**Hand-over after the customer visit: small autopilot quadcopter**

The customer is a specialist maker that sells through model-flying dealers. Its buyers are hobby pilots and club instructors who want a ready-to-fly quadcopter of the 260 mm class (motor to motor across the diagonal). It should fly by hand or follow a stored route and come home. Volume is 2,000 a year. It is a middle-priced product: cost matters, but not more than a craft that survives its first month.

What they need:

- Autopilot, satellite positioning with compass, a 433 MHz ground link and an eight-channel 2.4 GHz receiver, all fitted.
- Motors and circuit boards of the maker's own, so that dealers can get spares for years.
- Power from the pack that dealers already stock: three cells, 11.1 V, 1,500 mAh, 35 C, 92 × 34 × 19 mm, 118 g, with an XT60 plug. It is changed in the field without tools.
- At most 720 g with the pack.
- A payload of 150 g, carried on top. Full thrust must then still be twice the all-up weight.
- Five minutes' hover with that payload.
- Storage in a case compartment 400 × 400 × 130 mm, propellers on.
- Clumsy landings: 20 N down on any one motor, or up through any one point of the landing gear, with no lasting damage.
- Dry weather, air up to 40 °C, grass and dust. Mostly hover and cruise, with full throttle in bursts.
- A dealer must be able to replace a damaged motor, with whatever carries it, using hand keys and without stripping the craft.

The maker has a general workshop with machining, sheet cutting, printing and electronics assembly. Outside firms do its moulding, casting, pressing, heat treatment and finishing, and it buys from the usual hardware and electronics distributors.

# The design

## What the brief asks of each rotor

With payload the craft weighs 653 + 150 = 803 g, or 7.88 N. Hover takes 1.97 N a rotor and twice the weight takes 3.94 N. The structural case is 20 N on one motor, far above thrust.

## Fitting four discs round a body

| Choice | Taken | Alternative, and why it loses |
|---|---|---|
| Propeller | 5 inch, three blades; disc radius 63.5 mm | 6 inch leaves 6 mm between tips at 158 mm spacing. 4 inch needs about a quarter more hover power, and five minutes is lost |
| Motor pattern | 158 mm fore and aft, 206 mm across | A square of 184 mm leaves 57 mm between left and right discs; the satellite antenna's cable, looped 31.6 mm out beside the nose, would lie over one |
| Frame | Four bolted arms between two plates | A one-piece frame is scrapped when one arm bends |
| Battery | Under the lower plate | On top it takes the payload's place and shades the satellite antenna |

The discs leave 79 mm free across the middle, and the body plates are 45 mm wide there. The lobes that hold the arms stop 65.5 mm from each motor, just outside the disc.

Lower plate and main plate enclose a 12 mm bay for power electronics. Above it, a 33 mm bay holds the radio and, on a damped deck, the autopilot. The receiver stands on the same deck, behind the top plate. The positioning puck sits on the nose of the top plate, its centre nearly 100 mm from the power board's, for its compass's sake. The top plate behind the puck's cable stays clear for payload.

## Taking a 20 N knock

The arm's weakest section is beside its innermost slot, 62 mm from the motor, where 9.7 mm of width remains at 3 mm thickness. Stress is 20 × 62.3 / (9.7 × 3² / 6) = 86 MPa. In the 2 mm lower plate, at the inner arm screw, it is 20 × 81.5 / (16.8 × 2² / 6) = 146 MPa, with no help from the main plate. 7075-T6 yields near 500 MPa. Phenolic laminate breaks not far above 100 MPa, so it is ruled out here.

Carbon laminate would save about 23 g over four arms (4 × 4.6 cm³ × 1.25 g/cm³). It costs more, and the mass budget doesn't need it. The main plate, deck and top plate are phenolic: half the density of aluminium, insulating, and transparent to the radios.

The skid is one moulding with an 84 mm track. It leaves 21 mm under the battery strap. With all 20 N on one leg, stress stays just under 30 MPa; damp PA6 yields at 40 MPa or more. On the toe's tip, 27 mm ahead, the same force can put 20 × 129 / 102 = 25.3 N on the front leg, or 38 MPa, and the toe's 2.5 mm splay adds 20 × 2.5 = 50 N mm, or about 4 MPa. Midway along a runner 4.4 mm thick it could reach 20 × 102 / 4 / 8.4 = 61 MPa if the legs let its ends turn. The runners are therefore 5.2 mm thick: 61 × (4.4 / 5.2)³ = 37 MPa, for about 2 g more. So a front leg may yield, and the runners have little in hand: both must be worked out as one frame, thickened if need be, and tested.

## The motor, from torque to heat

The propeller should lift 4.3 N near 18,000 rpm and take 0.05 N m there. In proportion, 3.94 N needs 0.046 N m.

| Link | Needs | Gives |
|---|---|---|
| Motor, 2,300 rpm/V | 0.046 N m | 4.15 mN m/A × 12 A = 0.050 N m |
| Supply | 7.8 V + 12 A × 0.156 Ω = 9.7 V | 11.1 V nominal; sag at 48 A may take 1.4 V, so pack and leads must stay under 29 mΩ, not yet measured |
| Battery | 4 × 12 = 48 A peak | 1.5 Ah × 35 = 52 A |
| Bearings | 4.3 N up | two 3 × 8 × 3, centres 8.2 mm apart |
| Arm | 20 N down | 86 MPa of about 500 |

No gearbox: an outrunner with 12 slots and 14 poles drives the propeller directly. Each tooth has twelve turns of 0.375 mm wire; 24 × 0.1104 = 2.65 mm² of copper fills about a third of the coated slot. Each controller limits its motor to 12 A, because full duty on a freshly charged pack would draw about 17 A.

The shaft is pressed into the bell cap and slides through both bearings, so no press force passes the balls. A clip below keeps it, with a picked shim for 0.1 mm end play. Clockwise rotors have left-hand stud threads, so that drag tightens every nut.

## Keeping vibration off the gyroscope

The deck stands on four hollow silicone balls with 0.5 mm walls, about 1.5 N/mm each. Carrying 60 g it swings at √(6,000 / 0.060) / 2π = 50 Hz. Rotors in hover run at 183 Hz, and about a tenth reaches the autopilot. Solid balls would be stiffer and raise that frequency.

## An antenna that fits the case

Upright, the whip's tip is 147 mm high, too tall for the compartment. A friction hinge lays it forward. Holding it level takes about 0.05 N × 36 mm = 1.8 N mm. The SMA coupling nut clamps its base at any thread angle, so while the nut is tight, the whip stays upright or forward and doesn't swing sideways into a disc. Vibration can slacken it, so the nut is set with low-strength thread-locker.

## Materials and processes at 2,000 craft a year

| Pieces | Material | Process, and what it asks |
|---|---|---|
| Arms, lower plate | 7075-T6, black anodised | Routed flat; rounded inside corners |
| Main plate, deck, top plate | Phenolic laminate, 2 mm | Routed flat |
| Skid | PA6 | Moulded; sections of 3 to 5.2 mm |
| Cases | ABS | Moulded; 1.8 mm walls, 1° draft, square notches leaning 4° at the shut-offs |
| Propellers | PC | Moulded, two hands |
| Motor base, bell cap, propeller nut | 6061 | Turned, then milled |
| Spacers, standoffs | 6061 | Turned, tapped |
| Laminations, 96,000 a year | M270-35A, 0.35 mm | Stamped; laser cutting is too slow at this count |
| Rotor ring; shaft | Mild steel; stainless 420 | Turned; the shaft hardened and ground |
| Dampers; grommet | Silicone; TPE | Moulded |
| Boards | FR4 | Etched and reflowed |
| Pads, cushions, battery mats | Foam, rubber | Die-cut |

Bought: bearings, magnets, wire, screws, connectors, antennas, buzzer, battery and strap.

## Leads and plugs

Three leads run from each motor along its arm, between the spacers, through a slack loop to an MR30 plug at the end of the lower bay. Battery leads are tied to the main plate before they reach the distribution board, so a tug doesn't load the solder. That board carries 60 A of fuses and gives the autopilot 5.3 V. The XT60 pair is the main switch. The puck's cable loops round the nose.

## Building and mending it

1. Build the motors. Screw arms, spacers and motors to the lower plate.
2. Fit skid, distribution board and controllers; join the motor plugs.
3. Close the bay with the main plate, its standoffs and dampers.
4. Add radio, deck, autopilot and receiver. Tie the receiver's antennas to the deck's tail, then fit the top plate and puck.
5. Fit the whip, with thread-locker in its nut, then propellers and battery.

To change an arm, slacken its inner screw through the skid's leg, take out the outer two and part the plug. The arm's root is a fork, so it slides out with the skid in place. One outer spacer must also come off: the 11.4 × 5.2 mm plug can't pass between the pair.

## Verdict against the brief

| Target | Verdict |
|---|---|
| 260 mm diagonal | Met |
| 720 g | Met: 653 g |
| 150 g payload, thrust twice the weight | To be tested: 17.2 / 7.88 = 2.2 estimated |
| Five minutes' hover | To be tested: about 13 A from 1.2 Ah usable gives 5.5 minutes |
| 400 × 400 × 130 mm | Met: 350 × 333 × 113 mm, whip forward |
| 20 N on a motor | Met: 146 MPa of about 500 in the lower plate |
| 20 N on the landing gear | Not shown: 42 MPa in a front leg and 37 MPa along the runners are estimated against 40; to be worked out as one frame, then tested |
| 40 °C air | To be tested: 10 A gives about 15.6 W × 5 K/W + 40 = 118 °C in the winding, of 155 °C; the sleeved controllers' heat must still be worked out |
| Dealer's pack, no tools | Met: one strap and the XT60 |
| Motor replaced with hand keys | Met, with one spacer out |
| Own motors and boards | Motors met: drawn part by part. Boards open: the model has their outlines and connectors, and their circuits must be designed |
| Autopilot, positioning, ground link, receiver | All have their places and plugs, but no circuits yet; route flying, the compass at full current and the receiver's range to be tested |
| Grass and dust | To be tested: the motors are open, and only shields protect their bearings |
| Surviving the first month | Not shown: needs a month's flying with repeated hard landings |
| Middle price | Not costed: quotes for 2,000 a year are needed before release |

Two hazards stay open:

- Full thrust uses all 12 A, with no reserve. Held for minutes in 40 °C air it would take the winding to at least 152 °C, and the slot coating bears only 155 °C. It is for bursts only, and nothing limits their length yet: the controllers need a time limit at 12 A.
- The pack has no protection circuit. The autopilot watches its voltage and lands, but a craft left plugged in still drains it: the distribution board needs a cut-off that can't act in flight.

Another weak spot would be a loose receiver antenna. Hanging free behind the craft, it would reach almost to the ground and could catch in grass, and a torn one can cost the pilot control. So both are tied to the deck's tail, 67 mm up and 13 mm clear of the discs. One lies across the tail and one points aft, so that their blind ends never face the pilot together. No craft may be sold before their range has been tested there.

design.py (build123d, millimetres) builds the pieces and their assembly, and ends with product, the parts list, where each made piece names the folder of its shop programs. Its other words: bodies: what moves as one, the first standing still; joins: how the copies of a body hold; joints: a tree, each at 0 in the pose drawn; holds_by: the pair that keeps a setting, or hand, or load; flexible: thin and springy; cables: drawn only; order: each copy with the way it comes from, and how far; show: about six seconds of the product at work; in_place: wound, tied or threaded where it sits; yearly: how many are made in a year; spec: the ratings, loads, sizes and flows of such a product; drives: what moves each axis; tools: tool points with their payload; balances: it walks, flies, swims or balances. Part 1 of 3:

FILE: design.py
"""260 mm H-frame quadcopter with autopilot, GPS, telemetry radio and skid. The nose points to -x."""

import math
from functools import cache
from itertools import pairwise

from build123d import *


# ---- Rotor layout
DIAGONAL, MOTOR_X, ARM_SWEEP = 260, 79, 17
MOTOR_Y = math.sqrt((DIAGONAL / 2) ** 2 - MOTOR_X**2)
CORNERS = {"front left": (-1, -1), "rear left": (1, -1), "rear right": (1, 1), "front right": (-1, 1)}
BLADE_ANGLES = (71, 1, 39, 33)
SIDES = (-1, 1)

# ---- Frame
PLATE_T, ARM_T, SPACER_H, STANDOFF_H, DAMPER_H = 2, 3, 9, 33, 7
LOWER_Z = 45
ARM_Z = LOWER_Z + PLATE_T
MOTOR_Z = ARM_Z + ARM_T
MAIN_Z = MOTOR_Z + SPACER_H
BAY_Z = MAIN_Z + PLATE_T
DECK_Z = BAY_Z + DAMPER_H
TOP_Z = BAY_Z + STANDOFF_H
HALF_W, NOSE_X, MAIN_END, TOP_END, DECK_NOSE, DECK_END = 22.5, -102, 79, 51, -38, 97
M3, M3_CORE, M3_CLEAR, M3_WIDE, WASHER_D, WASHER_T = 3, 2.5, 3.2, 3.6, 7, 0.5
ARM_BOLTS = [(69.5, -5), (69.5, 5), (81.5, 0)]  # from the motor along the arm, and across it
LOBE_END, LOBE_W, LOBE_ROOT = 65.5, 10, 44
ARM_PAD, ARM_ROOT = 13.5, 86
ARM_SLOTS = [(17.5, 6.5, 5.5), (26, 7.5, 6), (35, 7.5, 6.5), (51.5, 8, 8), (61, 7, 9)]  # place, length, width
ARM_TIE_HOLE = 43
STANDOFFS = [(x, s * y) for x, y in ((-89, 18.5), (-45, 19.8), (45, 19.8)) for s in SIDES]
POST_D, POST_THREAD, POST_DRILL, SPACER_FOOT_D, SPACER_FOOT_H, BREAK = 5, 8, 9.5, 6.5, 2.5, 0.3
BRACES, BRACE_PITCH, BRACE_NEAR, BRACE_FAR, EDGE_SLOT_Y = (-16.5, 25.5), 28, 2.7, 13.8, 19.3
DAMPERS = [(sx * 32.5, sy * 16) for sx in SIDES for sy in SIDES]
DAMPER_D, DAMPER_SHOULDER_D, DAMPER_NECK, DAMPER_FLANGE_D, DAMPER_FLANGE_T = 8.6, 7.2, 6.2, 8, 1.2
DAMPER_WALL = 0.5  # in 30 Shore A silicone a ball gives 1.5 N/mm: the 60 g deck swings at 50 Hz and gets a tenth of the rotors' 183 Hz
LEAD_TIE_X, LEAD_TIE_SLOT_Y = 64, 4.2  # the battery lead's strain relief
PAD_L, PAD_W, PAD_T, CUSHION_W, CUSHION_T, PAD_R = 20, 15, 1, 28, 3, 3  # foam tape
MAT_L, MAT_W, MAT_T, MATS_X = 23, 34, 4, (-30.5, 0, 30.5)  # non-slip mats over the battery

# ---- Skid
TRACK, RUNNER_D, RUNNER_END, TOE_START, TOE_R, TOE_TURN, TOE_SPLAY = 84, 5.2, 65, -70, 25, 32, 2.5
LEG_T, LEG_W, LEG_BEVEL, LEG_LEAN, LEG_TOP_Y, BAR_T = 3.6, 11.5, 1.2, 4.5, 19.3, 3
KNEE_Z = LOWER_Z - BAR_T
FOOT_FLARE = [(RUNNER_D / 2, 6), (3.6, 3.6), (5.4, 1.7), (8, 0.4), (11, 0)]  # height, and how much wider each side
BARS_X, SKID_BOLT_OUT, SKID_BOLT_Y, SKID_PAD_D = (-52, 50), 1, 11.7, 17  # the skid's fixing; the pads make up for the countersinks
SUNK_HEAD_D, HEAD_SUNK = 6.72, 0.1  # ISO 10642 M3: the heads lie inside the bars, so the battery can slide on to nothing sharp
KEY_WAY_D = 3  # lets a 2 mm key through each leg to the arm's inner screw
SKID_BOLTS = [(x + end * SKID_BOLT_OUT, s * SKID_BOLT_Y) for x, end in zip(BARS_X, SIDES) for s in SIDES]

# ---- Motor: 2204 outrunner, 12 slots and 14 poles; heights from the arm
MOUNT = [(r * math.cos(math.radians(a)), r * math.sin(math.radians(a))) for r, a in ((8, 45), (9.5, 135), (8, 225), (9.5, 315))]  # 16 x 19 M3 motor mount
BASE_D, BASE_H, BASE_BORE, LEDGE_D, BASE_GROOVE_Z, BASE_GROOVE_W, BASE_GROOVE_D = 27, 4.5, 6.5, 11.6, 1.6, 1, 26
NOTCH_W, NOTCH_H, VENT_IN, VENT_OUT, VENT_R = 7, 3.4, 7.5, 11.5, 1.6
BEARING_BORE, BEARING_D, BEARING_H, INNER_RING_D = 3, 8, 3, 4.2  # MR83ZZ
BALL_D, BALL_CIRCLE_D, RACE_PLAY = 1.6, 5.5, 0.02  # the balls, which keep the inner ring in the outer, are drawn as one ring
BEARING_SEAT_D = BEARING_D - 0.012  # N7
STATOR_D, STATOR_BORE, YOKE_D, TEETH, TOOTH_W, TOOTH_END, SLOT_MOUTH = 22, 10, 12.4, 12, 1.8, 9.6, 1.5
TIP_END = 10.1  # a tooth's tips taper from their root to the slot's mouth
LAMINATION_T, LAMINATIONS, STATOR_Z = 0.35, 12, 7
STACK_KEY_W, STACK_KEY_END = 1.2, 5.5  # a notch in the bore lines the teeth up on the stacking mandrel
COAT_T, COAT_IN, COAT_OUT = 0.15, 6, 10.7  # epoxy on slots and tooth ends; bore and rim stay bare
WIRE_D, ENAMEL_D = 0.375, 0.41  # IEC 60317 grade 1 winding wire, bare and over its enamel
LAYER_TURNS = (7, 5)  # on each tooth, from the iron outward; the short layer lies at the slot's wide end
COIL_END, END_BOW = TOOTH_END - COAT_T, 0.4  # the layers lie against the tooth's tips, and bow over the stack's ends
STACK = LAMINATION_T * LAMINATIONS
TUBE_TOP, TUBE_D = STATOR_Z + STACK, STATOR_BORE - 0.04
BELL_D, RING_BORE, RING_Z, RING_TOP, RING_EDGE, PRESS = 27.9, 25.5, 5.3, 12.8, 0.15, 0.03
SPIGOT_D = RING_BORE + 2 * PRESS
POLES, MAGNET_W, MAGNET_H, MAGNET_Z, AIR_GAP = 14, 4, 5, 6.5, 0.25
SPIGOT_Z, RECESS_D, RECESS_Z, CAP_HUB_D, CAP_NOSE_H = 10.9, 23.6, 13.6, 7, 0.5
CAP_CROWN = [(BELL_D / 2, 14.2), (12.6, 15.2), (5.5, 16.4), (5, 16.9)]
WINDOWS, WINDOW_IN, WINDOW_W, WINDOW_R, WINDOW_Z = 5, 6.5, 7.5, 2.2, 13.3
SEAT_Z, STUD_D, STUD_PITCH, STUD_TOP, STUD_THREAD_Z = 17.5, 5, 0.8, 29.3, 21  # M5 x 0.8 propeller stud
SHAFT_D = BEARING_BORE - 0.01  # a slide fit in both bearings: the bell goes in without a press, and pulls out once its clip is off
SHAFT_END, SHAFT_LEAD, SHIM_T, END_PLAY = -2, 0.3, 0.3, 0.1  # the shim is picked from 0.2, 0.3 and 0.4 to give that play
CLIP_GROOVE_D, CLIP_T, CLIP_GROOVE_W = 2.3, 0.6, 0.65  # DIN 6799 2.3
CLIP_Z = -SHIM_T - END_PLAY
SHAFT_SEAT, SHAFT_SEAT_D, SHAFT_PILOT_D, SHAFT_PILOT, SHAFT_TIP_D, SHAFT_TIP = 5.6, SHAFT_D - 0.02, 2.8, 6.2, 2.5, 0.7
SHAFT_TOP = TUBE_TOP + SHAFT_PILOT  # the shaft is pressed until its tip stands on the hole's flat floor

HUB_D, HUB_H, HUB_BORE, BLADES = 13, 6, 5.1, 3
AEROFOIL = [(0.02, 0.42), (0.1, 0.8), (0.3, 1), (0.55, 0.96), (0.72, 0.9)]  # along the chord, and the share of the full thickness there
TRAILING_EDGE, TAIL_TAPER, TAIL_T = 0.3, 1, 1  # the blade keeps the wall that the melt needs until its last taper
PIN_MARK_AT, PIN_MARK_D, MARK_DEPTH = (14.5, -0.5), 4.4, 0.1
SEAM_R, SEAM_Y, SEAM_L, SEAM_W, SPINE = 21, -0.8, 12.5, 0.35, [(21.5, 0), (42, 1), (57, -1)]  # the moulded lines across and along the blade
BLADE = [  # radius, leading edge and trailing edge across the blade, their heights, thickness
    (4, 3.4, -4.2, 5.0, 1.4, 2.0),
    (11, 4.8, -7.0, 5.3, 0.8, 1.9),
    (19, 6.1, -8.4, 5.4, 0.6, 1.7),
    (27, 6.8, -8.1, 5.4, 0.6, 1.6),
    (35, 6.9, -7.2, 5.3, 0.8, 1.5),
    (43, 6.5, -6.2, 5.2, 1.1, 1.4),
    (50, 5.3, -5.7, 4.8, 1.6, 1.35),
    (55.5, 3.5, -5.5, 4.3, 2.0, 1.3),
    (59.5, 0.9, -5.6, 3.7, 2.2, 1.25),
    (62, -1.9, -5.7, 3.1, 2.3, 1.2),
    (63.2, -4.2, -5.8, 2.6, 2.3, 1.1),
]
NUT_AF, NUT_HEX_H, NUT_D, NUT_BARREL, NUT_H, NUT_TIP_D, NUT_DOME_R = 10, 2.2, 8.4, 4.5, 10.8, 3.4, 10
NUT_THREAD, NUT_DRILL, NUT_CORE, TOMMY_D, TOMMY_Z = 7, 8.2, 4.2, 1.2, 9.3
TOMMY_SPOT_D, TOMMY_SPOT_Y = 1.6, 2.25  # a spot face, so that the drill starts square

# ---- Moulded cases: each is parted at z = 0, where its board lies
WALL, DRAFT, LIP_T, LIP_H, LIP_PLAY, BOARD_T = 1.8, 1, 0.7, 0.8, 0.15, 1.6
SHUT_OFF = 4  # the edges of notches lean, so that core and cavity shut without rubbing
BOSS_D, SCREW_WELL_D, SCREW_SEAT, SCREW_CLEAR, PILLAR_D, PILOT_D, PILOT_DEPTH = 7, 3.8, 1.8, 2, 4.2, 1.35, 4.1
CASE_SCREW_D, CASE_SCREW_L, CASE_SCREW_PITCH, LAMP_HOLE_D = 1.7, 7, 0.6, 2
PILOT_L, PILOT_W, PILOT_WAIST, PILOT_HALF_H = 74, 44, 40, 7
PILOT_SCREWS = [(x, s * 14.2) for x in (-30, 22) for s in SIDES]
PILOT_BOARD = (-34, 26, 17.9)  # nose, tail, half width
PILOT_SOCKETS = {"GPS": (6, -19.5, -14), "I2C": (4, -7, -14), "POWER": (6, 5.5, -14), "TELEM1": (6, -19.5, 14), "SWITCH": (3, -7.5, 14), "BUZZER": (2, 2, 14), "TELEM2": (6, -13, 0)}
RESET_X, PILOT_LAMP = 3.5, (-6, 6)
USB_X, USB_TONGUE_W, USB_EDGE = 10, 9.8, 19.1  # Micro-B: a tongue of the board brings its mouth to 0.3 from the outside, where the plug needs 1.3
SOCKET_PITCH, SOCKET_W, SOCKET_H, SOCKET_FLOOR, PLUG_H = 1.25, 3.7, 4.7, 1.1, 5.4  # 1.25 mm wire-to-board plugs
PIN_PITCH, PIN_W, PIN_L, PIN_COLUMNS, SERVO_PLUG_L = 2.54, 0.64, 6, 8, 14  # 2.54 mm servo header
TAIL_L, GROUND_LEG_X = 2.5, 4.4
HEADER_Z, LEAD_Z = BOARD_T + PIN_W / 2 - PIN_PITCH, BOARD_T + 0.7
RADIO_L, RADIO_W, RADIO_LOW, RADIO_HIGH = 47, 23, 4, 7
RADIO_SCREWS, RADIO_BOARD, RADIO_LAMP = [(-15, 5.2), (17, -5.2)], (-21.4, 21.4, 9.4), (9, 7.8)
SMA_D, SMA_PITCH, SMA_Y, SMA_Z, SMA_L = 6.35, 0.706, -4.3, BOARD_T + 0.4, 9.5  # SMA, 1/4-36
SMA_SEAT_D, SMA_SEAT, SMA_ENGAGED, SMA_FLANGE_T, SMA_LEG_W, SMA_LEG_L = 4.6, 1.9, 4, 1.7, 0.8, 3.8
SMA_NOTCH = SMA_D / 2 + 0.05  # the case's wall takes the torque on the jack's square flange
RECEIVER_L, RECEIVER_W, RECEIVER_HALF_H = 40, 25, 6.5
RECEIVER_SCREWS, RECEIVER_BOARD, BIND_LAMP = [(-13.5, 6), (1.2, -6)], (-17.9, 11, 10.3), (-13, 1.5)
PUCK_D, PUCK_LOW, PUCK_HIGH, PUCK_FOOT_R, PUCK_FLAT_R = 51, 5, 8.5, 15, 8
PUCK_SCREWS = [(sx * 13, sy * 13) for sx in SIDES for sy in SIDES]
PUCK_BOARD_D, PUCK_NOTCH_X, PATCH_W, PATCH_H, PUCK_LAMP = 45, 19.5, 25, 2, (7, 19.5)
SCALLOP_R, SCALLOP_AT, SCALLOP_W, SCALLOP_DEPTH = 22, 38.2, 0.7, 0.35
HOOD_R, HOOD_END, GROMMET_NECK, GROMMET_D, GROMMET_L, GPS_CABLE_D = 4.6, 27, 5, 6.4, 13, 3.2

# ---- Power boards
STRIP_L, STRIP_W, SLEEVE_T, SLEEVE_BELOW, SLEEVE_ABOVE = 26, 17, 0.3, 1.2, 4.4
SLEEVE_L = STRIP_L + 2  # over the joints and on to the leads
STRIP_PAD_X, PHASE_PITCH, FEED_Y, SIGNAL_PAD, CORE_PITCH = 11.2, 5, 2.6, (-4, -2.5), 1.1
ESC_X, ESC_Y, ESC_Z = 33, 9.2, ARM_Z + PAD_T + SLEEVE_T + SLEEVE_BELOW
PDB_W, PDB_POST_H, PDB_PAD_X, PDB_PAD_Y, PDB_INLET, PDB_SENSE = 36, 3, 14.5, (4.5, 9), (1, 4), (9.5, -11.5)
SEAL_X, SEAL_W, SEAL_H = (-2.3, 4.3), 15, 4.8
POWER_LEAD_D, FEED_LEAD_D, PHASE_LEAD_D, FLAT_LEAD_T = 3.6, 2.2, 1.8, 1.2
MR30_X, MR30_PITCH, MR30_W, MR30_H, MR30_BODY, MR30_NOSE = 59, 3.5, 11.4, 5.2, 5, 5  # MR30 motor plugs
PDB_HOLES = [(sx * 15.25, sy * 15.25) for sx in SIDES for sy in SIDES]  # 30.5 mm board pattern
PDB_Z = ARM_Z + PDB_POST_H

# ---- Battery and antenna
BATTERY_L, BATTERY_W, BATTERY_H, CELLS, STRAP_X, STRAP_W, STRAP_T = 92, 34, 19, 3, -4, 16, 1.2
BATTERY_X, BATTERY_Z = sum(BARS_X) / 2, LOWER_Z - MAT_T - BATTERY_H
WHIP_D, WHIP_TIP_D, WHIP_L, WHIP_TAIL, WHIP_SEAM, KNUCKLE, TONGUE_W = 8.6, 7, 79, 5.3, 12, 26, 3.6
COUPLING_L, COUPLING_LIP, COLLAR_D, COLLAR_END = 8, 4, 5.8, 6.5
XT60_PITCH, CUP_D, CUP_L, BOOT_D, BOOT_L, FLAT_ANTENNA_L, VIA_PITCH = 7.2, 4.4, 4, 5, 8, 46, 2.4

# ---- Where the units stand
PILOT_AT = Pos(0, 0, DECK_Z + PLATE_T + CUSHION_T + PILOT_HALF_H)
RADIO_AT = Pos(-76, -1, BAY_Z + PAD_T + RADIO_LOW)
RECEIVER_AT = Pos(65.8, -8, DECK_Z + PLATE_T + PAD_T + RECEIVER_HALF_H) * Rot(0, 0, -90)
PUCK_AT = Pos(-79, 0, TOP_Z + PLATE_T + CUSHION_T + PUCK_LOW)
ANTENNA_AT = RADIO_AT * Pos(RADIO_BOARD[0] - SMA_L + SMA_ENGAGED, SMA_Y, SMA_Z)
WHIP_AT = ANTENNA_AT * Pos(-KNUCKLE, 0, 0)
BUZZER_AT = PILOT_AT * Pos(26, 0, PILOT_HALF_H + PAD_T)
BUTTON_AT = Pos(MAIN_END - 3.5, 0, BAY_Z)  # pressed from behind on the centre line, 40 mm from either rear disc
ESCS_AT = [Pos(sx * ESC_X, sy * ESC_Y, ESC_Z) * Rot(0, 0, 90 - sx * 90) for sx, sy in CORNERS.values()]
MR30S_AT = [at * Pos(MR30_X - ESC_X, 0, BOARD_T + 0.2 + PHASE_LEAD_D / 2) for at in ESCS_AT]
MOTORS_AT = [Pos(sx * MOTOR_X, sy * MOTOR_Y, MOTOR_Z) * Rot(0, 0, -sy * (90 + sx * ARM_SWEEP)) for sx, sy in CORNERS.values()]
ROTORS_AT = [Pos(m.position) * Rot(0, 0, a) for m, a in zip(MOTORS_AT, BLADE_ANGLES)]
SERVO_PLUGS_AT = [PILOT_AT * Pos(PILOT_BOARD[1] + PIN_PITCH, (k - 3.5) * PIN_PITCH, HEADER_Z) for k in (4, 0, 5, 6, 7)]
CRAFT_PLUG_AT = Pos(104.5, -22, 76) * Rot(0, 0, -31) * Rot(0, -12, 0) * Rot(25, 0, 0)
BATTERY_PLUG_AT = Pos(108, -17, 57) * Rot(0, -3, 0) * Rot(180, 0, 0)
BALANCE_PLUG_AT = Pos(87.5, -29, 54) * Rot(0, 0, 30) * Rot(60, 0, 0)
FLAT_ANTENNAS_AT = [Pos(82.8, 20, DECK_Z - 0.5) * Rot(-90, 0, 0), Pos(82, 9.6, DECK_Z + PLATE_T + 0.5) * Rot(90, 0, 0) * Rot(0, -90, 0)]  # across under the deck's tail, and aft on top with its soldered end in a slot
ANTENNA_TIES_AT = [*[Pos(82.8, s * 3, DECK_Z) * Rot(0, 0, 90) * Rot(180, 0, 0) for s in SIDES], Pos(88.5, 9.6, DECK_Z + PLATE_T)]
TIE_X, TIED_CABLE = -69, (28, -2)
TIE_AT = Pos(TIE_X, 25, TOP_Z - 0.4) * Rot(60, 0, 0) * Rot(0, 0, 90)

# ---- Cable tie
CABLE_TIE_BUNDLE = 10  # round the top plate's edge and the puck's cable; pulled tight, it is flatter than drawn
CABLE_TIE_W = 2.5  # strap width
CABLE_TIE_T = 1  # strap thickness
CABLE_TIE_HEAD_L = 5  # head length, along the strap
CABLE_TIE_HEAD_W = 4.7  # width over all, across the head or its screw eye
CABLE_TIE_HEAD_H = 3.6  # head height, outward from the bundle
CABLE_TIE_HOLE = 0  # screw hole in the eye, 0 without one
CABLE_TIE_EYE_T = 0  # thickness of the eye, 0 without one

UP = (Align.CENTER, Align.CENTER, Align.MIN)
DOWN = (Align.CENTER, Align.CENTER, Align.MAX)
AHEAD = (Align.MIN, Align.CENTER, Align.CENTER)


# ---------------------------------------------------------------- Shared sketches


def on_arm(along, across, sx=1, sy=1):
    """A point of the arm in that corner; across counts away from the craft's middle."""
    a = math.radians(ARM_SWEEP)
    return sx * (MOTOR_X - along * math.sin(a) + across * math.cos(a)), sy * (MOTOR_Y - along * math.cos(a) - across * math.sin(a))


SPACERS = [on_arm(*bolt, *corner) for corner in CORNERS.values() for bolt in ARM_BOLTS]


def rounded(corners, plane=Plane.XY):
    """A polygon of (x, y, corner radius)."""
    turn = sum(a[0] * b[1] - a[1] * b[0] for a, b in zip(corners, corners[1:] + corners[:1]))
    with BuildSketch(plane) as sketch:
        Polygon(*[c[:2] for c in corners[:: 1 if turn > 0 else -1]], align=None)
        for x, y, radius in corners:
            if radius:
                fillet(sketch.vertices().sort_by_distance((x, y, 0))[0], radius)
    return sketch.sketch


def both_sides(half):
    return half + [(x, -y, r) for x, y, r in reversed(half)]


def turned(profile):
    """The half section (r, z) of a round piece."""
    return rounded([(r, z, 0) for r, z in profile], Plane.XZ)


def point_of(drill):
    return drill / 2 / math.tan(math.radians(59))


def lobes():
    """The plate's edge from the front arm's lobe to the rear arm's."""
    rear = [(LOBE_ROOT, HALF_W, 7), (*on_arm(LOBE_END, -LOBE_W), 3), (*on_arm(LOBE_END, LOBE_W), 3)]
    return [(-x, y, r) for x, y, r in reversed(rear)] + rear


# ---------------------------------------------------------------- Frame


def make_lower_plate():
    end_x, end_y = on_arm(ARM_ROOT, LOBE_W)
    with BuildPart() as plate:
        with BuildSketch():
            add(rounded(both_sides([(-end_x, end_y, 4), *lobes(), (end_x, end_y, 4)])))
            with Locations(*SPACERS, *SKID_BOLTS, *PDB_HOLES):
                Circle(M3_CLEAR / 2, mode=Mode.SUBTRACT)
            with GridLocations(62, 2 * EDGE_SLOT_Y, 2, 2):
                SlotOverall(22, 2.6, mode=Mode.SUBTRACT)
            with GridLocations(0, 2 * EDGE_SLOT_Y, 1, 2):
                SlotOverall(22, 2.6, mode=Mode.SUBTRACT)
        extrude(amount=PLATE_T)
    return plate.part


def make_main_plate():
    flare = 66.5
    with BuildPart() as plate:
        with BuildSketch():
            add(rounded(both_sides([(NOSE_X, HALF_W, 4), (-flare, HALF_W, 5), *lobes(), (flare, HALF_W, 5), (MAIN_END, HALF_W, 4)])))
            with Locations(*SPACERS, *STANDOFFS):
                Circle(M3_CLEAR / 2, mode=Mode.SUBTRACT)
            with Locations(*DAMPERS):
                Circle(DAMPER_NECK / 2, mode=Mode.SUBTRACT)
            with Locations((-95.5, 0)):
                RectangleRounded(8, 27, 2.5, mode=Mode.SUBTRACT)
            with Locations((-75.5, -12.5), (-75.5, 12.5)):
                SlotOverall(23, 3, mode=Mode.SUBTRACT)
            with Locations((43.5, 0)):
                RectangleRounded(16, 28, 4, mode=Mode.SUBTRACT)  # way for the autopilot's supply and the servo leads
                RectangleRounded(18, 20, 4, align=(Align.MAX, Align.CENTER), mode=Mode.SUBTRACT)
            with Locations(*[(LEAD_TIE_X, s * LEAD_TIE_SLOT_Y) for s in SIDES]):
                SlotOverall(4.5, 1.8, mode=Mode.SUBTRACT)
            RectangleRounded(24, 18, 4, mode=Mode.SUBTRACT)  # room for the distribution board's capacitor
        extrude(amount=PLATE_T)
    return plate.part


def make_deck():
    edge = [(DECK_NOSE, 21, 4), (38, 21, 3), (42, 15.5, 3), (75, 15.5, 3), (80, 12.5, 3), (DECK_END, 12.5, 5)]
    with BuildPart() as deck:
        with BuildSketch():
            add(rounded(both_sides(edge)))
            with Locations(*DAMPERS):
                Circle(DAMPER_NECK / 2, mode=Mode.SUBTRACT)
            with Locations((47.5, 0)):
                RectangleRounded(9, 19, 2.5, mode=Mode.SUBTRACT)  # way for the servo leads
            with Locations((88.8, 0)):
                RectangleRounded(6.4, 13.5, 2, mode=Mode.SUBTRACT)
            with Locations((84, -9.6), (84, 9.6)):
                SlotOverall(10, 2, mode=Mode.SUBTRACT)
            with Locations((79, 0), (94.5, 0)):  # the front one is for the antenna's ties
                SlotOverall(11, 2, rotation=90, mode=Mode.SUBTRACT)
        extrude(amount=PLATE_T)
    return deck.part


def make_top_plate():
    reach = BRACE_FAR - BRACE_NEAR
    window = rounded([(BRACE_NEAR, 0, 1.2), (BRACE_FAR, -reach, 1.2), (BRACE_FAR, reach, 1.2)])
    with BuildPart() as plate:
        with BuildSketch():
            add(rounded(both_sides([(NOSE_X, HALF_W, 4), (TOP_END, HALF_W, 5)])))
            with Locations(*STANDOFFS[2:]):
                Circle(5)
            with Locations(*STANDOFFS):
                Circle(M3_CLEAR / 2, mode=Mode.SUBTRACT)
            with Locations(*[(x, 0) for x in BRACES]):
                with PolarLocations(0, 4):
                    add(window, mode=Mode.SUBTRACT)
                with GridLocations(BRACE_PITCH, BRACE_PITCH, 2, 2):
                    Circle(1.4, mode=Mode.SUBTRACT)
                with GridLocations(0, 2 * EDGE_SLOT_Y, 1, 2):
                    SlotOverall(30, 2.6, mode=Mode.SUBTRACT)
            with Locations(*[(x, s * EDGE_SLOT_Y) for x in (-37, sum(BRACES) / 2) for s in SIDES]):
                Circle(1.4, mode=Mode.SUBTRACT)
            with Locations((-74.5, -EDGE_SLOT_Y), (-74.5, EDGE_SLOT_Y)):
                SlotOverall(21, 2.6, mode=Mode.SUBTRACT)
            with Locations((-96.5, -18), (-96.5, 18)):
                Circle(2.2, mode=Mode.SUBTRACT)
            with Locations((-97.5, 0)):
                SlotOverall(23, 4, rotation=90, mode=Mode.SUBTRACT)
            with Locations((45.5, 0)):
                SlotOverall(30, 3, rotation=90, mode=Mode.SUBTRACT)
            with Locations((-52, 0)):
                RectangleRounded(13, 22, 2, mode=Mode.SUBTRACT)
        extrude(amount=PLATE_T)
    return plate.part


def make_arm():
    edge = [(-ARM_PAD, ARM_PAD, 13), (13.5, ARM_PAD, 6), (18, 7.3, 5), (66, 9.5, 20), (ARM_ROOT, 8.5, 4)]
    with BuildPart() as arm:
        with BuildSketch():
            add(rounded(both_sides(edge)))
            Circle(BEARING_D / 2, mode=Mode.SUBTRACT)
            with PolarLocations(8.75, 4, 45):  # 16 x 19 M3 motor mount
                SlotCenterToCenter(1.5, M3_CLEAR, mode=Mode.SUBTRACT)
            for place, length, width in ARM_SLOTS:
                with Locations((place, 0)):
                    RectangleRounded(length, width, 2.2, mode=Mode.SUBTRACT)
            with Locations(*ARM_BOLTS[:2], (ARM_TIE_HOLE, 0)):
                Circle(M3_CLEAR / 2, mode=Mode.SUBTRACT)
            with Locations((ARM_ROOT, 0)):  # a fork: the inner screw is only slackened, and the arm slides out
                SlotCenterToCenter(2 * (ARM_ROOT - ARM_BOLTS[2][0]), M3_CLEAR, mode=Mode.SUBTRACT)
        extrude(amount=ARM_T)
        chamfer([edge for edge in arm.edges().filter_by(Axis.Z).group_by(Axis.X)[-1] if abs(edge.center().Y) < M3_CLEAR], 0.6)
    return arm.part


def make_standoff():
    r, top = POST_D / 2, STANDOFF_H
    end = [(0, POST_DRILL + point_of(M3_CORE)), (M3_CORE / 2, POST_DRILL), (M3_CORE / 2, POST_THREAD), (M3 / 2, POST_THREAD), (M3 / 2, 0), (r - BREAK, 0), (r, BREAK)]
    with BuildPart() as standoff:
        revolve(turned(end + [(x, top - z) for x, z in reversed(end)]), Axis.Z)
    return standoff.part


SPACER_PROFILE = [(SPACER_FOOT_D / 2, 0), (SPACER_FOOT_D / 2, SPACER_FOOT_H), (POST_D / 2, SPACER_FOOT_H + 0.75), (POST_D / 2, SPACER_H - BREAK), (POST_D / 2 - BREAK, SPACER_H)]


def make_spacer():
    with BuildPart() as spacer:
        revolve(turned([(M3 / 2, 0), *SPACER_PROFILE, (M3 / 2, SPACER_H)]), Axis.Z)
    return spacer.part


def damper_room():
    """The hollow of a damper ball, and the bore through its necks."""
    bore, shoulder, end = DAMPER_NECK / 2 - DAMPER_WALL, DAMPER_SHOULDER_D / 2 - DAMPER_WALL, PLATE_T + DAMPER_FLANGE_T
    low, high = DAMPER_WALL, DAMPER_H - DAMPER_WALL
    with BuildPart() as room:
        with BuildSketch(Plane.XZ):
            with BuildLine():
                Polyline((shoulder, high), (bore, high + 0.2), (bore, DAMPER_H + end), (0, DAMPER_H + end), (0, -end), (bore, -end), (bore, low - 0.2), (shoulder, low))
                ThreePointArc((shoulder, low), (DAMPER_D / 2 - DAMPER_WALL, DAMPER_H / 2), (shoulder, high))
            make_face()
        revolve(axis=Axis.Z)
    return room.part


def make_damper():
    neck, shoulder, flange, top = DAMPER_NECK / 2, DAMPER_SHOULDER_D / 2, DAMPER_FLANGE_D / 2, DAMPER_H + PLATE_T
    low, high = -PLATE_T - DAMPER_FLANGE_T, top + DAMPER_FLANGE_T
    with BuildPart() as damper:
        with BuildSketch(Plane.XZ):
            with BuildLine():
                Polyline((shoulder, DAMPER_H), (neck, DAMPER_H), (neck, top), (flange, top), (flange - 0.6, high), (0, high), (0, low), (flange - 0.6, low), (flange, -PLATE_T), (neck, -PLATE_T), (neck, 0), (shoulder, 0))
                ThreePointArc((shoulder, 0), (DAMPER_D / 2, DAMPER_H / 2), (shoulder, DAMPER_H))
            make_face()
        revolve(axis=Axis.Z)
        add(damper_room(), mode=Mode.SUBTRACT)
    return damper.part


def make_pad():
    with BuildPart() as pad:
        with BuildSketch():
            RectangleRounded(PAD_L, PAD_W, PAD_R)
        extrude(amount=PAD_T)
    return pad.part


def make_cushion():
    with BuildPart() as cushion:
        with BuildSketch():
            RectangleRounded(CUSHION_W, CUSHION_W, PAD_R)
        extrude(amount=CUSHION_T)
    return cushion.part


def make_battery_mat():
    with BuildPart() as mat:
        with BuildSketch():
            RectangleRounded(MAT_L, MAT_W, PAD_R)
        extrude(amount=MAT_T)
    return mat.part


def leg_inside(z):
    """How far the legs' inner face lies from the centre plane at that height."""
    foot, axle = (TRACK - LEG_T) / 2, RUNNER_D / 2
    return foot + (LEG_TOP_Y - foot) * (z - axle) / (KNEE_Z - axle)


def leg_section(bar_x, side, z, flare=0):
    """A leg's bevelled section; at the knee it is the mitre with the cross bar."""
    x, w, y = bar_x - LEG_LEAN * (KNEE_Z - z) / KNEE_Z, LEG_W / 2 + flare, leg_inside(z)
    out_y, out_z = (leg_inside(LOWER_Z) + LEG_T, LOWER_Z) if z == KNEE_Z else (y + LEG_T, z)
    return Face(Wire.make_polygon([(x - w, side * y, z), (x + w, side * y, z), (x + w - LEG_BEVEL, side * out_y, out_z), (x - w + LEG_BEVEL, side * out_y, out_z)]))


def toe_line(turn):
    """Three points of the toe's upward curve, on the centre plane."""
    angles = [math.radians(turn * f) for f in (0, 0.5, 1)]
    return [Vector(TOE_START - TOE_R * math.sin(a), 0, RUNNER_D / 2 + TOE_R * (1 - math.cos(a))) for a in angles]


def runner_path(side):
    toe = toe_line(TOE_TURN)
    start, tip = (p + Vector(0, side * y, 0) for p, y in ((toe[0], TRACK / 2), (toe[-1], TRACK / 2 + TOE_SPLAY)))
    with BuildLine() as path:
        Line((RUNNER_END, start.Y, start.Z), start)
        TangentArc(start, tip, tangent=(-1, 0, 0))
    return path.wire()


def countersinks():
    r, narrow = SUNK_HEAD_D / 2 + HEAD_SUNK, M3_WIDE / 2
    return [Solid.make_cone(r, narrow, r - narrow, Plane((x, y, KNEE_Z))) for x, y in SKID_BOLTS]


def make_skid():
    ankle = FOOT_FLARE[-1][0]
    with BuildPart() as skid:
        for x in BARS_X:
            loft([leg_section(x, s, z) for s, z in ((-1, ankle), (-1, KNEE_Z), (1, KNEE_Z), (1, ankle))], ruled=True)
            for s in SIDES:
                loft([leg_section(x, s, z, flare) for z, flare in FOOT_FLARE])
        for s in SIDES:
            path = runner_path(s)
            with BuildSketch(Plane(path @ 0, z_dir=path % 0)):
                Circle(RUNNER_D / 2)
            sweep(path=path)
        fillet([edge for face in skid.faces().filter_by(GeomType.PLANE).sort_by(Axis.X)[:2] for edge in face.edges()], 1.8)
        with Locations(*[(x, y, LOWER_Z) for x, y in SKID_BOLTS]):
            Cone(SKID_PAD_D / 2, SKID_PAD_D / 2 - LEG_BEVEL, BAR_T, align=DOWN)
            Hole(M3_WIDE / 2, BAR_T + 1)
        add(countersinks(), mode=Mode.SUBTRACT)
        with Locations(*[(*on_arm(*ARM_BOLTS[2], *corner), LOWER_Z) for corner in CORNERS.values()]):
            Hole(KEY_WAY_D / 2, LOWER_Z - ankle)
    return skid.part


# ---------------------------------------------------------------- Motor and propeller


BASE_TOP = [(BASE_D / 2, BASE_H - BREAK), (BASE_D / 2 - BREAK, BASE_H), (LEDGE_D / 2, BASE_H), (LEDGE_D / 2, STATOR_Z), (TUBE_D / 2, STATOR_Z), (TUBE_D / 2, TUBE_TOP - BREAK), (TUBE_D / 2 - BREAK, TUBE_TOP)]


def make_motor_base():
    seat, bore, r = BEARING_SEAT_D / 2, BASE_BORE / 2, BASE_D / 2
    groove = [(r, BASE_GROOVE_Z), (BASE_GROOVE_D / 2, BASE_GROOVE_Z), (BASE_GROOVE_D / 2, BASE_GROOVE_Z + BASE_GROOVE_W), (r, BASE_GROOVE_Z + BASE_GROOVE_W)]
    outside = [(r, 0), *groove, *BASE_TOP]
    inside = [(seat + BREAK, TUBE_TOP), (seat, TUBE_TOP - BREAK), (seat, TUBE_TOP - BEARING_H), (bore, TUBE_TOP - BEARING_H), (bore, BEARING_H), (seat, BEARING_H), (seat, BREAK), (seat + BREAK, 0)]
    with BuildPart() as base:
        revolve(turned(outside + inside), Axis.Z)
        with BuildSketch():
            with PolarLocations(VENT_IN + 5, 4):
                RectangleRounded(10, NOTCH_W, VENT_R)
        extrude(amount=NOTCH_H, mode=Mode.SUBTRACT)
        with BuildSketch():
            with PolarLocations((VENT_IN + VENT_OUT) / 2, 4):
                RectangleRounded(VENT_OUT - VENT_IN, NOTCH_W, VENT_R)
            with Locations(*MOUNT):
                Circle(M3 / 2)
        extrude(amount=BASE_H, mode=Mode.SUBTRACT)
    return base.part


def stator_slot():
    """The slot whose middle lies on +x, as (x, y, radius), running out past the rim."""
    a = math.pi / TEETH
    flank = lambda along, across: (along * math.cos(a) + across * math.sin(a), along * math.sin(a) - across * math.cos(a))
    tip = (TIP_END * math.sin(a) - SLOT_MOUTH / 2) / math.cos(a)
    return both_sides([(*flank(YOKE_D / 2, TOOTH_W / 2), 0.3), (*flank(TOOTH_END, TOOTH_W / 2), 0.3), (*flank(TIP_END, tip), 0), (STATOR_D / 2 + 0.5, SLOT_MOUTH / 2, 0)])


def stator_bore():
    """The bore with its key notch, which lies under a tooth."""
    with BuildSketch() as bore:
        Circle(STATOR_BORE / 2)
        with PolarLocations(STACK_KEY_END - 1, 1, 180 / TEETH):
            RectangleRounded(2, STACK_KEY_W, 0.3)
    return bore.sketch


def stator_teeth(coat=0):
    """The stator's section without its bore; the slots are narrower by the coat."""
    with BuildSketch() as slot:
        add(rounded(stator_slot()))
        if coat:
            offset(amount=-coat)
    with BuildSketch() as teeth:
        Circle(COAT_OUT if coat else STATOR_D / 2)
        with PolarLocations(0, TEETH):
            add(slot.sketch, mode=Mode.SUBTRACT)
    return teeth.sketch


def make_lamination():
    with BuildPart() as lamination:
        with BuildSketch():
            add(stator_teeth())
            add(stator_bore(), mode=Mode.SUBTRACT)
        extrude(amount=LAMINATION_T)
    return lamination.part


def make_stator_coat():
    with BuildPart() as coat:
        with BuildSketch():
            add(stator_teeth(COAT_T))
            Circle(COAT_IN, mode=Mode.SUBTRACT)
        extrude(amount=STACK / 2 + COAT_T, both=True)
        extrude(stator_teeth(), STACK / 2, both=True, mode=Mode.SUBTRACT)
    return coat.part


def make_winding():
    width, height = TOOTH_W + 2 * COAT_T, STACK + 2 * COAT_T
    with BuildPart() as coil:
        for layer, turns in enumerate(LAYER_TURNS, 1):
            side = layer * ENAMEL_D
            end = side + END_BOW
            with BuildSketch(Plane.YZ.offset(COIL_END)):
                RectangleRounded(width + 2 * side, height + 2 * end, end)
                Rectangle(width, height, mode=Mode.SUBTRACT)
            extrude(amount=-turns * ENAMEL_D)
    with BuildPart() as winding:
        with PolarLocations(0, TEETH, 180 / TEETH):
            add(coil.part)
        with BuildSketch(Plane.XY.offset(-4.2)):  # the links from coil to coil
            Circle(8.5)
            Circle(7.9, mode=Mode.SUBTRACT)
        extrude(amount=0.9)
    return winding.part


CAP_TOP = [*CAP_CROWN, (CAP_CROWN[-1][0], SEAT_Z), (STUD_D / 2, SEAT_Z), (STUD_D / 2, STUD_TOP - 0.6), (STUD_D / 2 - 0.6, STUD_TOP)]
CAP_SPIGOT = [(SPIGOT_D / 2 - BREAK, SPIGOT_Z), (SPIGOT_D / 2, SPIGOT_Z + BREAK), (SPIGOT_D / 2, RING_TOP), (BELL_D / 2, RING_TOP)]


@cache
def make_bell_cap():
    seat, pilot, nose = SHAFT_SEAT_D / 2, SHAFT_PILOT_D / 2, TUBE_TOP + CAP_NOSE_H
    hole = [(0, SHAFT_TOP), (pilot, SHAFT_TOP), (pilot, TUBE_TOP + SHAFT_SEAT), (seat, TUBE_TOP + SHAFT_SEAT), (seat, TUBE_TOP + BREAK), (seat + BREAK, TUBE_TOP)]
    under = [(INNER_RING_D / 2, TUBE_TOP), (INNER_RING_D / 2, nose), (CAP_HUB_D / 2, nose), (CAP_HUB_D / 2, RECESS_Z), (RECESS_D / 2, RECESS_Z), (RECESS_D / 2, SPIGOT_Z)]
    with BuildPart() as cap:
        revolve(turned(hole + under + CAP_SPIGOT + CAP_TOP + [(0, STUD_TOP)]), Axis.Z)
        with BuildSketch(Plane.XY.offset(WINDOW_Z)):  # vents, which run out through the crown's rim
            with PolarLocations(WINDOW_IN + BELL_D / 4, WINDOWS):
                RectangleRounded(BELL_D / 2, WINDOW_W, WINDOW_R)
        extrude(amount=SEAT_Z - WINDOW_Z, mode=Mode.SUBTRACT)
        with BuildSketch():  # notches that space the magnets
            with PolarLocations(RECESS_D / 2, POLES):
                Rectangle(3, MAGNET_W + 0.1)
        extrude(amount=MAGNET_Z + MAGNET_H, mode=Mode.SUBTRACT)
    return cap.part


def make_bell_cap_left():
    """The same cap with a left-hand thread on its stud."""
    return make_bell_cap()


def make_rotor_ring():
    bore, r = RING_BORE / 2, BELL_D / 2
    with BuildPart() as ring:
        revolve(turned([(bore, RING_Z), (r, RING_Z), (r, RING_TOP - RING_EDGE), (r - RING_EDGE, RING_TOP), (bore + BREAK, RING_TOP), (bore, RING_TOP - BREAK)]), Axis.Z)
    return ring.part


def make_magnet():
    with BuildPart() as magnet:
        with BuildSketch():
            Circle(RING_BORE / 2 - 0.02)
            Circle(STATOR_D / 2 + AIR_GAP, mode=Mode.SUBTRACT)
            Rectangle(RING_BORE, MAGNET_W, align=(Align.MIN, Align.CENTER), mode=Mode.INTERSECT)
        extrude(amount=MAGNET_H)
    return magnet.part


def make_shaft():
    r, groove, low, tip, foot = SHAFT_D / 2, CLIP_GROOVE_D / 2, CLIP_Z - CLIP_GROOVE_W, SHAFT_TIP_D / 2, SHAFT_TOP - SHAFT_TIP
    clip_end = [(0, SHAFT_END), (r - SHAFT_LEAD, SHAFT_END), (r, SHAFT_END + SHAFT_LEAD), (r, low), (groove, low), (groove, CLIP_Z), (r, CLIP_Z)]
    profile = [*clip_end, (r, foot - 2 * SHAFT_LEAD), (tip, foot), (tip, SHAFT_TOP), (0, SHAFT_TOP)]
    with BuildPart() as shaft:
        revolve(turned(profile), Axis.Z)
    return shaft.part


def camber(row, u):
    """The point of a blade section's mean line at u: 0 at the leading edge, 1 at the trailing edge."""
    r, lead, trail, high, low, _ = row
    return Vector(r, lead + (trail - lead) * u, high + (low - high) * u + 0.16 * (lead - trail) * u * (1 - u))


def blade_section(row):
    """An aerofoil: from the trailing edge over the top, round the nose and back underneath."""
    tail = max(1 - TAIL_TAPER / (row[1] - row[2]), 0.85)
    halves = [*((u, share * row[5] / 2) for u, share in AEROFOIL), (tail, min(TAIL_T, 0.8 * row[5]) / 2), (1, TRAILING_EDGE / 2)]
    upper, lower = ([camber(row, u) + Vector(0, 0, s * half) for u, half in halves] for s in (1, -1))
    run = [math.sqrt(u) for u, _ in halves]
    skin = Edge.make_spline([*upper[::-1], camber(row, 0), *lower], parameters=[*(-t for t in run[::-1]), 0, *run])
    return Face(Wire([skin, Edge.make_line(lower[-1], upper[-1])]))


@cache
def make_propeller():
    """Turns anticlockwise, seen from above."""
    end = HUB_D / 2 - HUB_H / 2 * math.tan(math.radians(DRAFT))
    with BuildPart() as blade:
        loft([blade_section(row) for row in BLADE])
    with BuildPart() as mark:  # the ejector pin's ring, and the lines across and along the blade
        with BuildSketch():
            Circle(SEAM_R)
            Circle(SEAM_R - SEAM_W, mode=Mode.SUBTRACT)
            with Locations((SEAM_R, SEAM_Y)):
                Rectangle(SEAM_R, SEAM_L, mode=Mode.INTERSECT)
            SlotArc(Edge.make_three_point_arc(*SPINE), SEAM_W)
            with Locations(PIN_MARK_AT):
                Circle(PIN_MARK_D / 2)
                Circle(PIN_MARK_D / 2 - 0.5, mode=Mode.SUBTRACT)
        extrude(amount=HUB_H)
        add(blade.part, mode=Mode.INTERSECT)
        add(blade.part.moved(Pos(0, 0, -MARK_DEPTH)), mode=Mode.SUBTRACT)
    with BuildPart() as propeller:
        revolve(turned([(0, 0), (end, 0), (HUB_D / 2, HUB_H / 2), (end, HUB_H), (0, HUB_H)]), Axis.Z)
        with PolarLocations(0, BLADES):
            add(blade.part - mark.part)
        Cylinder(HUB_BORE / 2, HUB_H, align=UP, mode=Mode.SUBTRACT)
    return propeller.part


def make_propeller_left():
    """Turns clockwise."""
    return mirror(make_propeller(), Plane.XZ)


def make_prop_nut():
    r = NUT_D / 2
    with BuildPart() as nut:
        with BuildSketch(Plane.XZ):
            with BuildLine():
                Polyline((NUT_TIP_D / 2, NUT_H), (0, NUT_H), (0, NUT_HEX_H), (r, NUT_HEX_H), (r, NUT_BARREL))
                RadiusArc((r, NUT_BARREL), (NUT_TIP_D / 2, NUT_H), -NUT_DOME_R)
            make_face()
        revolve(axis=Axis.Z)
        with BuildSketch():
            RegularPolygon(NUT_AF / 2, 6, major_radius=False)
        extrude(amount=NUT_HEX_H)
        Cylinder(STUD_D / 2, NUT_THREAD, align=UP, mode=Mode.SUBTRACT)
        Cylinder(NUT_CORE / 2, NUT_DRILL, align=UP, mode=Mode.SUBTRACT)
        with Locations((0, 0, TOMMY_Z)):
            Cylinder(TOMMY_D / 2, NUT_D, rotation=(90, 0, 0), mode=Mode.SUBTRACT)
        with Locations((0, -TOMMY_SPOT_Y, TOMMY_Z)):
            Cylinder(TOMMY_SPOT_D / 2, r, rotation=(90, 0, 0), align=UP, mode=Mode.SUBTRACT)
    return nut.part


def make_prop_nut_left():
    """The same nut with a left-hand thread."""
    return make_prop_nut()


# ---------------------------------------------------------------- Cases


def block(x0, x1, y0, y1, z0, z1):
    return Solid.make_box(x1 - x0, y1 - y0, z1 - z0, Plane((x0, y0, z0)))


def rod(radius, x0, x1, y=0, z=0):
    return Solid.make_cylinder(radius, x1 - x0, Plane((x0, y, z), z_dir=(1, 0, 0)))


def socket_length(pins):
    return (pins - 1) * SOCKET_PITCH + 3.2


def notch(x0, x1, y0, y1, z0, z1):
    """An opening across the parting, as the tray (-1) and the lid (1) have it: it holds that box, and widens toward each half's rim."""
    lean, halves = math.tan(math.radians(SHUT_OFF)), {}
    for side, deep in zip(SIDES, (-z0, z1)):
        with BuildPart() as room:
            for depth in (-LIP_H, deep):
                with BuildSketch(Plane(((x0 + x1) / 2, (y0 + y1) / 2, side * depth))):
                    wider = 2 * lean * (max(-z0, z1) - depth)
                    Rectangle(x1 - x0 + wider, y1 - y0 + wider)
            loft(ruled=True)
        halves[side] = room.part
    return halves


def round_notch(radius, x0, x1):
    return dict.fromkeys(SIDES, rod(radius, x0, x1))


def header_mouth(x0, x1):
    half, high = PIN_COLUMNS * PIN_PITCH / 2 + 0.25, 1.5 * PIN_PITCH + 0.2
    return notch(x0, x1, -half, half, HEADER_Z - high, HEADER_Z + high)


def lamp_window(x, y):
    """An opening in the right wall beside a lamp"""
    return notch(x - 1.5, x + 1.5, y, y + 7, 0, BOARD_T + 2.2)


def pilot_outline(inset):
    x, y, waist, cut = PILOT_L / 2 - inset, PILOT_W / 2 - inset, PILOT_WAIST / 2 - inset, 4.8 - 0.6 * inset
    quarter = [(15, waist, 12), (24, y, 12), (x - cut, y, 4 - inset), (x, y - cut, 4 - inset)]
    return rounded(both_sides([(-a, b, r) for a, b, r in reversed(quarter)] + quarter))


def box_outline(length, width):
    def outline(inset):
        with BuildSketch() as sketch:
            RectangleRounded(length - 2 * inset, width - 2 * inset, max(2 - inset, 0.9))
        return sketch.sketch

    return outline


def puck_outline(inset):
    with BuildSketch() as sketch:
        Circle(PUCK_D / 2 - inset)
    return sketch.sketch


def tub(outline, heights, edge):
    """The body of a drafted case half on that side of the parting, less an inset."""

    @cache
    def body(side, inset):
        high = heights[side > 0] - inset
        with BuildPart() as half:
            loft([outline(inset), outline(inset + high * math.tan(math.radians(DRAFT))).moved(Pos(0, 0, high))], ruled=True)
            fillet(half.edges().group_by(Axis.Z)[-1], max(edge - inset, 0.5))
            if side < 0:
                mirror(about=Plane.XY, mode=Mode.REPLACE)
        return half.part

    return body

@cache
def dome(side, inset):
    flat, high = (PUCK_FLAT_R, PUCK_HIGH - inset) if side > 0 else (PUCK_FOOT_R, PUCK_LOW - inset)
    with BuildPart() as half:
        with BuildSketch(Plane.XZ):
            with Locations((flat, 0)):
                Ellipse(PUCK_D / 2 - inset - flat, high)
                Rectangle(PUCK_D, high + 1, align=Align.MIN, mode=Mode.INTERSECT)
            Rectangle(flat, high, align=Align.MIN)
        revolve(axis=Axis.Z)
        if side < 0:
            mirror(about=Plane.XY, mode=Mode.REPLACE)
    return half.part


PILOT_CASE = {
    "outline": pilot_outline,
    "body": tub(pilot_outline, (PILOT_HALF_H, PILOT_HALF_H), 1.5),
    "screws": PILOT_SCREWS,
    "lamp": PILOT_LAMP,
    "notches": [header_mouth(PILOT_BOARD[1], PILOT_L / 2 + 1), notch(USB_X - USB_TONGUE_W / 2 - 0.3, USB_X + USB_TONGUE_W / 2 + 0.3, 17.5, 23, 0, BOARD_T + 3.1), notch(RESET_X - 1, RESET_X + 1, -23, -17.5, -1.6, 1.4)],
}
RADIO_CASE = {
    "outline": box_outline(RADIO_L, RADIO_W),
    "body": tub(box_outline(RADIO_L, RADIO_W), (RADIO_LOW, RADIO_HIGH), 1.2),
    "screws": RADIO_SCREWS,
    "notches": [notch(-RADIO_L / 2 - 1, -21, SMA_Y - SMA_NOTCH, SMA_Y + SMA_NOTCH, SMA_Z - SMA_NOTCH, SMA_Z + SMA_NOTCH), notch(21, RADIO_L / 2 + 1, 1, 5, 0, 3.6), lamp_window(*RADIO_LAMP)],
}
RECEIVER_CASE = {
    "outline": box_outline(RECEIVER_L, RECEIVER_W),
    "body": tub(box_outline(RECEIVER_L, RECEIVER_W), (RECEIVER_HALF_H, RECEIVER_HALF_H), 1),
    "screws": RECEIVER_SCREWS,
    "lamp": BIND_LAMP,
    "notches": [header_mouth(RECEIVER_BOARD[1], RECEIVER_L / 2 + 1), notch(-RECEIVER_L / 2 - 1, -17.5, -7.5, 2, 0, 3.4)],
}
PUCK_CASE = {
    "outline": puck_outline,
    "body": dome,
    "screws": PUCK_SCREWS,
    "hood": rod(HOOD_R, 19, HOOD_END),
    "notches": [round_notch(GROMMET_D / 2 + 0.1, 18, HOOD_END - WALL), round_notch(GROMMET_NECK / 2, 19, HOOD_END + 1), lamp_window(*PUCK_LAMP)],
}


def screw_wells(case):
    return [Solid.make_cone(SCREW_WELL_D / 2, SCREW_WELL_D / 2 + 0.12, 7, Plane((x, y, -SCREW_SEAT), z_dir=(0, 0, -1))) for x, y in case["screws"]]


def case_half(case, side):
    """A lid (1) with rebate and pillars, or a tray (-1) with lip and screw wells."""
    outline, body, far = case["outline"], case["body"], 10
    with BuildPart() as bosses:
        with Locations(*[(x, y, BOARD_T * (side > 0)) for x, y in case["screws"]]):
            r = PILLAR_D / 2 if side > 0 else BOSS_D / 2
            Cone(r, r + far * math.tan(math.radians(DRAFT)), far, rotation=(90 - 90 * side, 0, 0), align=UP)
        add(body(side, WALL / 2), mode=Mode.INTERSECT)
    with BuildPart() as half:
        add(body(side, 0))
        if "hood" in case:
            add(case["hood"].split(Plane.XY, Keep.TOP if side > 0 else Keep.BOTTOM))
        add(body(side, WALL), mode=Mode.SUBTRACT)
        add(bosses.part)
        if side > 0:
            extrude(outline(WALL - LIP_T - LIP_PLAY), LIP_H + LIP_PLAY, mode=Mode.SUBTRACT)
            with Locations(*[(x, y, BOARD_T) for x, y in case["screws"]]):
                Cylinder(PILOT_D / 2, PILOT_DEPTH, align=UP, mode=Mode.SUBTRACT)
        else:
            extrude(outline(WALL - LIP_T) - outline(WALL), LIP_H)
            add(screw_wells(case), mode=Mode.SUBTRACT)
            with Locations(*case["screws"]):
                Cylinder(SCREW_CLEAR / 2, SCREW_SEAT, align=DOWN, mode=Mode.SUBTRACT)
        for opening in case["notches"]:
            add(opening[side], mode=Mode.SUBTRACT)
        if side > 0 and "lamp" in case:
            with Locations(case["lamp"]):
                Cylinder(LAMP_HOLE_D / 2, 2 * far, mode=Mode.SUBTRACT)
    return half.part


def make_autopilot_tray():
    return case_half(PILOT_CASE, -1)


def make_autopilot_lid():
    with BuildPart() as lid:
        add(case_half(PILOT_CASE, 1))
        with BuildSketch(Plane.XY.offset(PILOT_HALF_H)):
            for pins, x, y in PILOT_SOCKETS.values():
                with Locations((x, y)):
                    RectangleRounded(socket_length(pins) + 0.6, SOCKET_W + 0.6, 0.4)
        extrude(amount=-WALL, mode=Mode.SUBTRACT)
    return lid.part


def make_radio_tray():
    return case_half(RADIO_CASE, -1)


def make_radio_lid():
    return case_half(RADIO_CASE, 1)


def make_receiver_tray():
    return case_half(RECEIVER_CASE, -1)


def make_receiver_lid():
    return case_half(RECEIVER_CASE, 1)


def make_puck_tray():
    return case_half(PUCK_CASE, -1)


def make_puck_lid():
    with BuildPart() as scallops:
        with BuildSketch(Plane.XY.offset(1.5)):
            with PolarLocations(SCALLOP_AT, 4, 45):
                Circle(SCALLOP_R)
                Circle(SCALLOP_R - SCALLOP_W, mode=Mode.SUBTRACT)
        extrude(amount=PUCK_HIGH)
        Cylinder(PUCK_D / 2 + 0.5, PUCK_HIGH, align=UP, mode=Mode.INTERSECT)
        add(dome(1, SCALLOP_DEPTH), mode=Mode.SUBTRACT)
    with BuildPart() as lid:
        add(case_half(PUCK_CASE, 1))
        add(scallops.part, mode=Mode.SUBTRACT)
    return lid.part


def make_grommet():
    r, neck, bore, flange = GROMMET_D / 2, GROMMET_NECK / 2, GPS_CABLE_D / 2, -WALL - 1.2
    ribs = [p for k in range(4) for p in ((r - 0.12 * k, 3.5 + 2.2 * k), (neck - 0.1, 3.5 + 2.2 * k), (neck - 0.1, 4.6 + 2.2 * k), (r - 0.12 * (k + 1), 4.6 + 2.2 * k))]
    with BuildPart() as grommet:
        revolve(turned([(bore, flange), (r, flange), (r, -WALL), (neck, -WALL), (neck, 0), (r, 0), *ribs, (r - 0.6, GROMMET_L), (bore, GROMMET_L)]), Axis.Z)
    return grommet.part


# ---------------------------------------------------------------- Boards


def board(span, holes=(), hole_d=SCREW_CLEAR, corner=1.5):
    nose, tail, half = span
    with BuildPart() as pcb:
        with BuildSketch():
            with Locations(((nose + tail) / 2, 0)):
                RectangleRounded(tail - nose, 2 * half, corner)
            for hole in holes:
                with Locations(hole):
                    Circle(hole_d / 2, mode=Mode.SUBTRACT)
        extrude(amount=BOARD_T)
    return pcb.part


def make_autopilot_board():
    left, right, half = USB_X - USB_TONGUE_W / 2, USB_X + USB_TONGUE_W / 2, PILOT_BOARD[2]
    with BuildPart() as pcb:
        add(board(PILOT_BOARD, PILOT_SCREWS, corner=3))
        add(block(left, right, half - 1, USB_EDGE, 0, BOARD_T))
        fillet([edge for edge in pcb.edges().filter_by(Axis.Z) if left - 0.1 < edge.center().X < right + 0.1], 0.5)
    return pcb.part


def make_radio_board():
    return board(RADIO_BOARD, RADIO_SCREWS)


def make_receiver_board():
    return board(RECEIVER_BOARD, RECEIVER_SCREWS, corner=0.8)


def make_controller_board():
    return board((-STRIP_L / 2, STRIP_L / 2, STRIP_W / 2), corner=1)


def make_distribution_board():
    return board((-PDB_W / 2, PDB_W / 2, PDB_W / 2), PDB_HOLES, M3_CLEAR, 2.5)


def make_gps_board():
    with BuildPart() as pcb:
        with BuildSketch():
            Circle(PUCK_BOARD_D / 2)
            with Locations((PUCK_NOTCH_X + 5, 0)):
                RectangleRounded(10, 7, 1, mode=Mode.SUBTRACT)
            with Locations(*PUCK_SCREWS):
                Circle(SCREW_CLEAR / 2, mode=Mode.SUBTRACT)
        extrude(amount=BOARD_T)
    return pcb.part


# ---------------------------------------------------------------- Bought parts


def ring(bore, outside, height):
    with BuildPart() as part:
        Cylinder(outside / 2, height, align=UP)
        Cylinder(bore / 2, height, align=UP, mode=Mode.SUBTRACT)
    return part.part


def socket_screw(head, length, key):
    shank = [(0, -length), (M3 / 2 - 0.35, -length), (M3 / 2, 0.35 - length), (M3 / 2, 0)]
    top = head[-1][1]
    with BuildPart() as screw:
        revolve(turned([*shank, *head, (0, top)]), Axis.Z)
        with BuildSketch(Plane.XY.offset(top)):
            RegularPolygon(key / 2, 6, major_radius=False)
        extrude(amount=-top * 0.55, mode=Mode.SUBTRACT)
    return screw.part


def make_cap_screw(length):
    return socket_screw([(2.75, 0), (2.75, 2.7), (2.45, 3)], length, 2.5)


def make_button_screw(length):
    return socket_screw([(2.85, 0), (2.85, 0.3), (2.2, 1.15), (1.3, 1.65)], length, 2)


def make_sunk_screw(length):
    r = SUNK_HEAD_D / 2
    with BuildPart() as screw:
        revolve(turned([(0, -length), (M3 / 2 - 0.35, -length), (M3 / 2, 0.35 - length), (M3 / 2, M3 / 2 - r), (r, 0), (0, 0)]), Axis.Z)
        with BuildSketch():
            RegularPolygon(1, 6, major_radius=False)
        extrude(amount=-1.1, mode=Mode.SUBTRACT)
    return screw.part


def make_case_screw():
    r, tip = CASE_SCREW_D / 2, -CASE_SCREW_L
    with BuildPart() as screw:
        revolve(turned([(0, tip), (r - 0.15, tip), (r, tip + 0.15), (r, 0), (1.65, 0), (1.65, 0.8), (1.1, 1.4), (0, 1.4)]), Axis.Z)
        with Locations((0, 0, 1.4)):
            Box(1.7, 0.4, 1.6, mode=Mode.SUBTRACT)
            Box(0.4, 1.7, 1.6, mode=Mode.SUBTRACT)
    return screw.part


def make_lock_nut():
    with BuildPart() as nut:
        with BuildSketch():
            RegularPolygon(2.75, 6, major_radius=False)
        extrude(amount=2.4)
        Cylinder(2.6, 4, align=UP)
        Cylinder(M3 / 2, 4, align=UP, mode=Mode.SUBTRACT)
    return nut.part


def make_outer_ring():
    shield, race, r = INNER_RING_D / 2 + 0.1, 3.2, BEARING_D / 2
    with BuildPart() as bearing:
        revolve(turned([(shield, 0.2), (race, 0.2), (race, 0), (r, 0), (r, BEARING_H), (race, BEARING_H), (race, BEARING_H - 0.2), (shield, BEARING_H - 0.2)]), Axis.Z)
        with Locations((0, 0, BEARING_H / 2)):
            Torus(BALL_CIRCLE_D / 2, BALL_D / 2)
    return bearing.part


def make_inner_ring():
    with BuildPart() as bearing:
        add(ring(BEARING_BORE, INNER_RING_D, BEARING_H))
        with Locations((0, 0, BEARING_H / 2)):
            Torus(BALL_CIRCLE_D / 2, BALL_D / 2 + RACE_PLAY, mode=Mode.SUBTRACT)
    return bearing.part
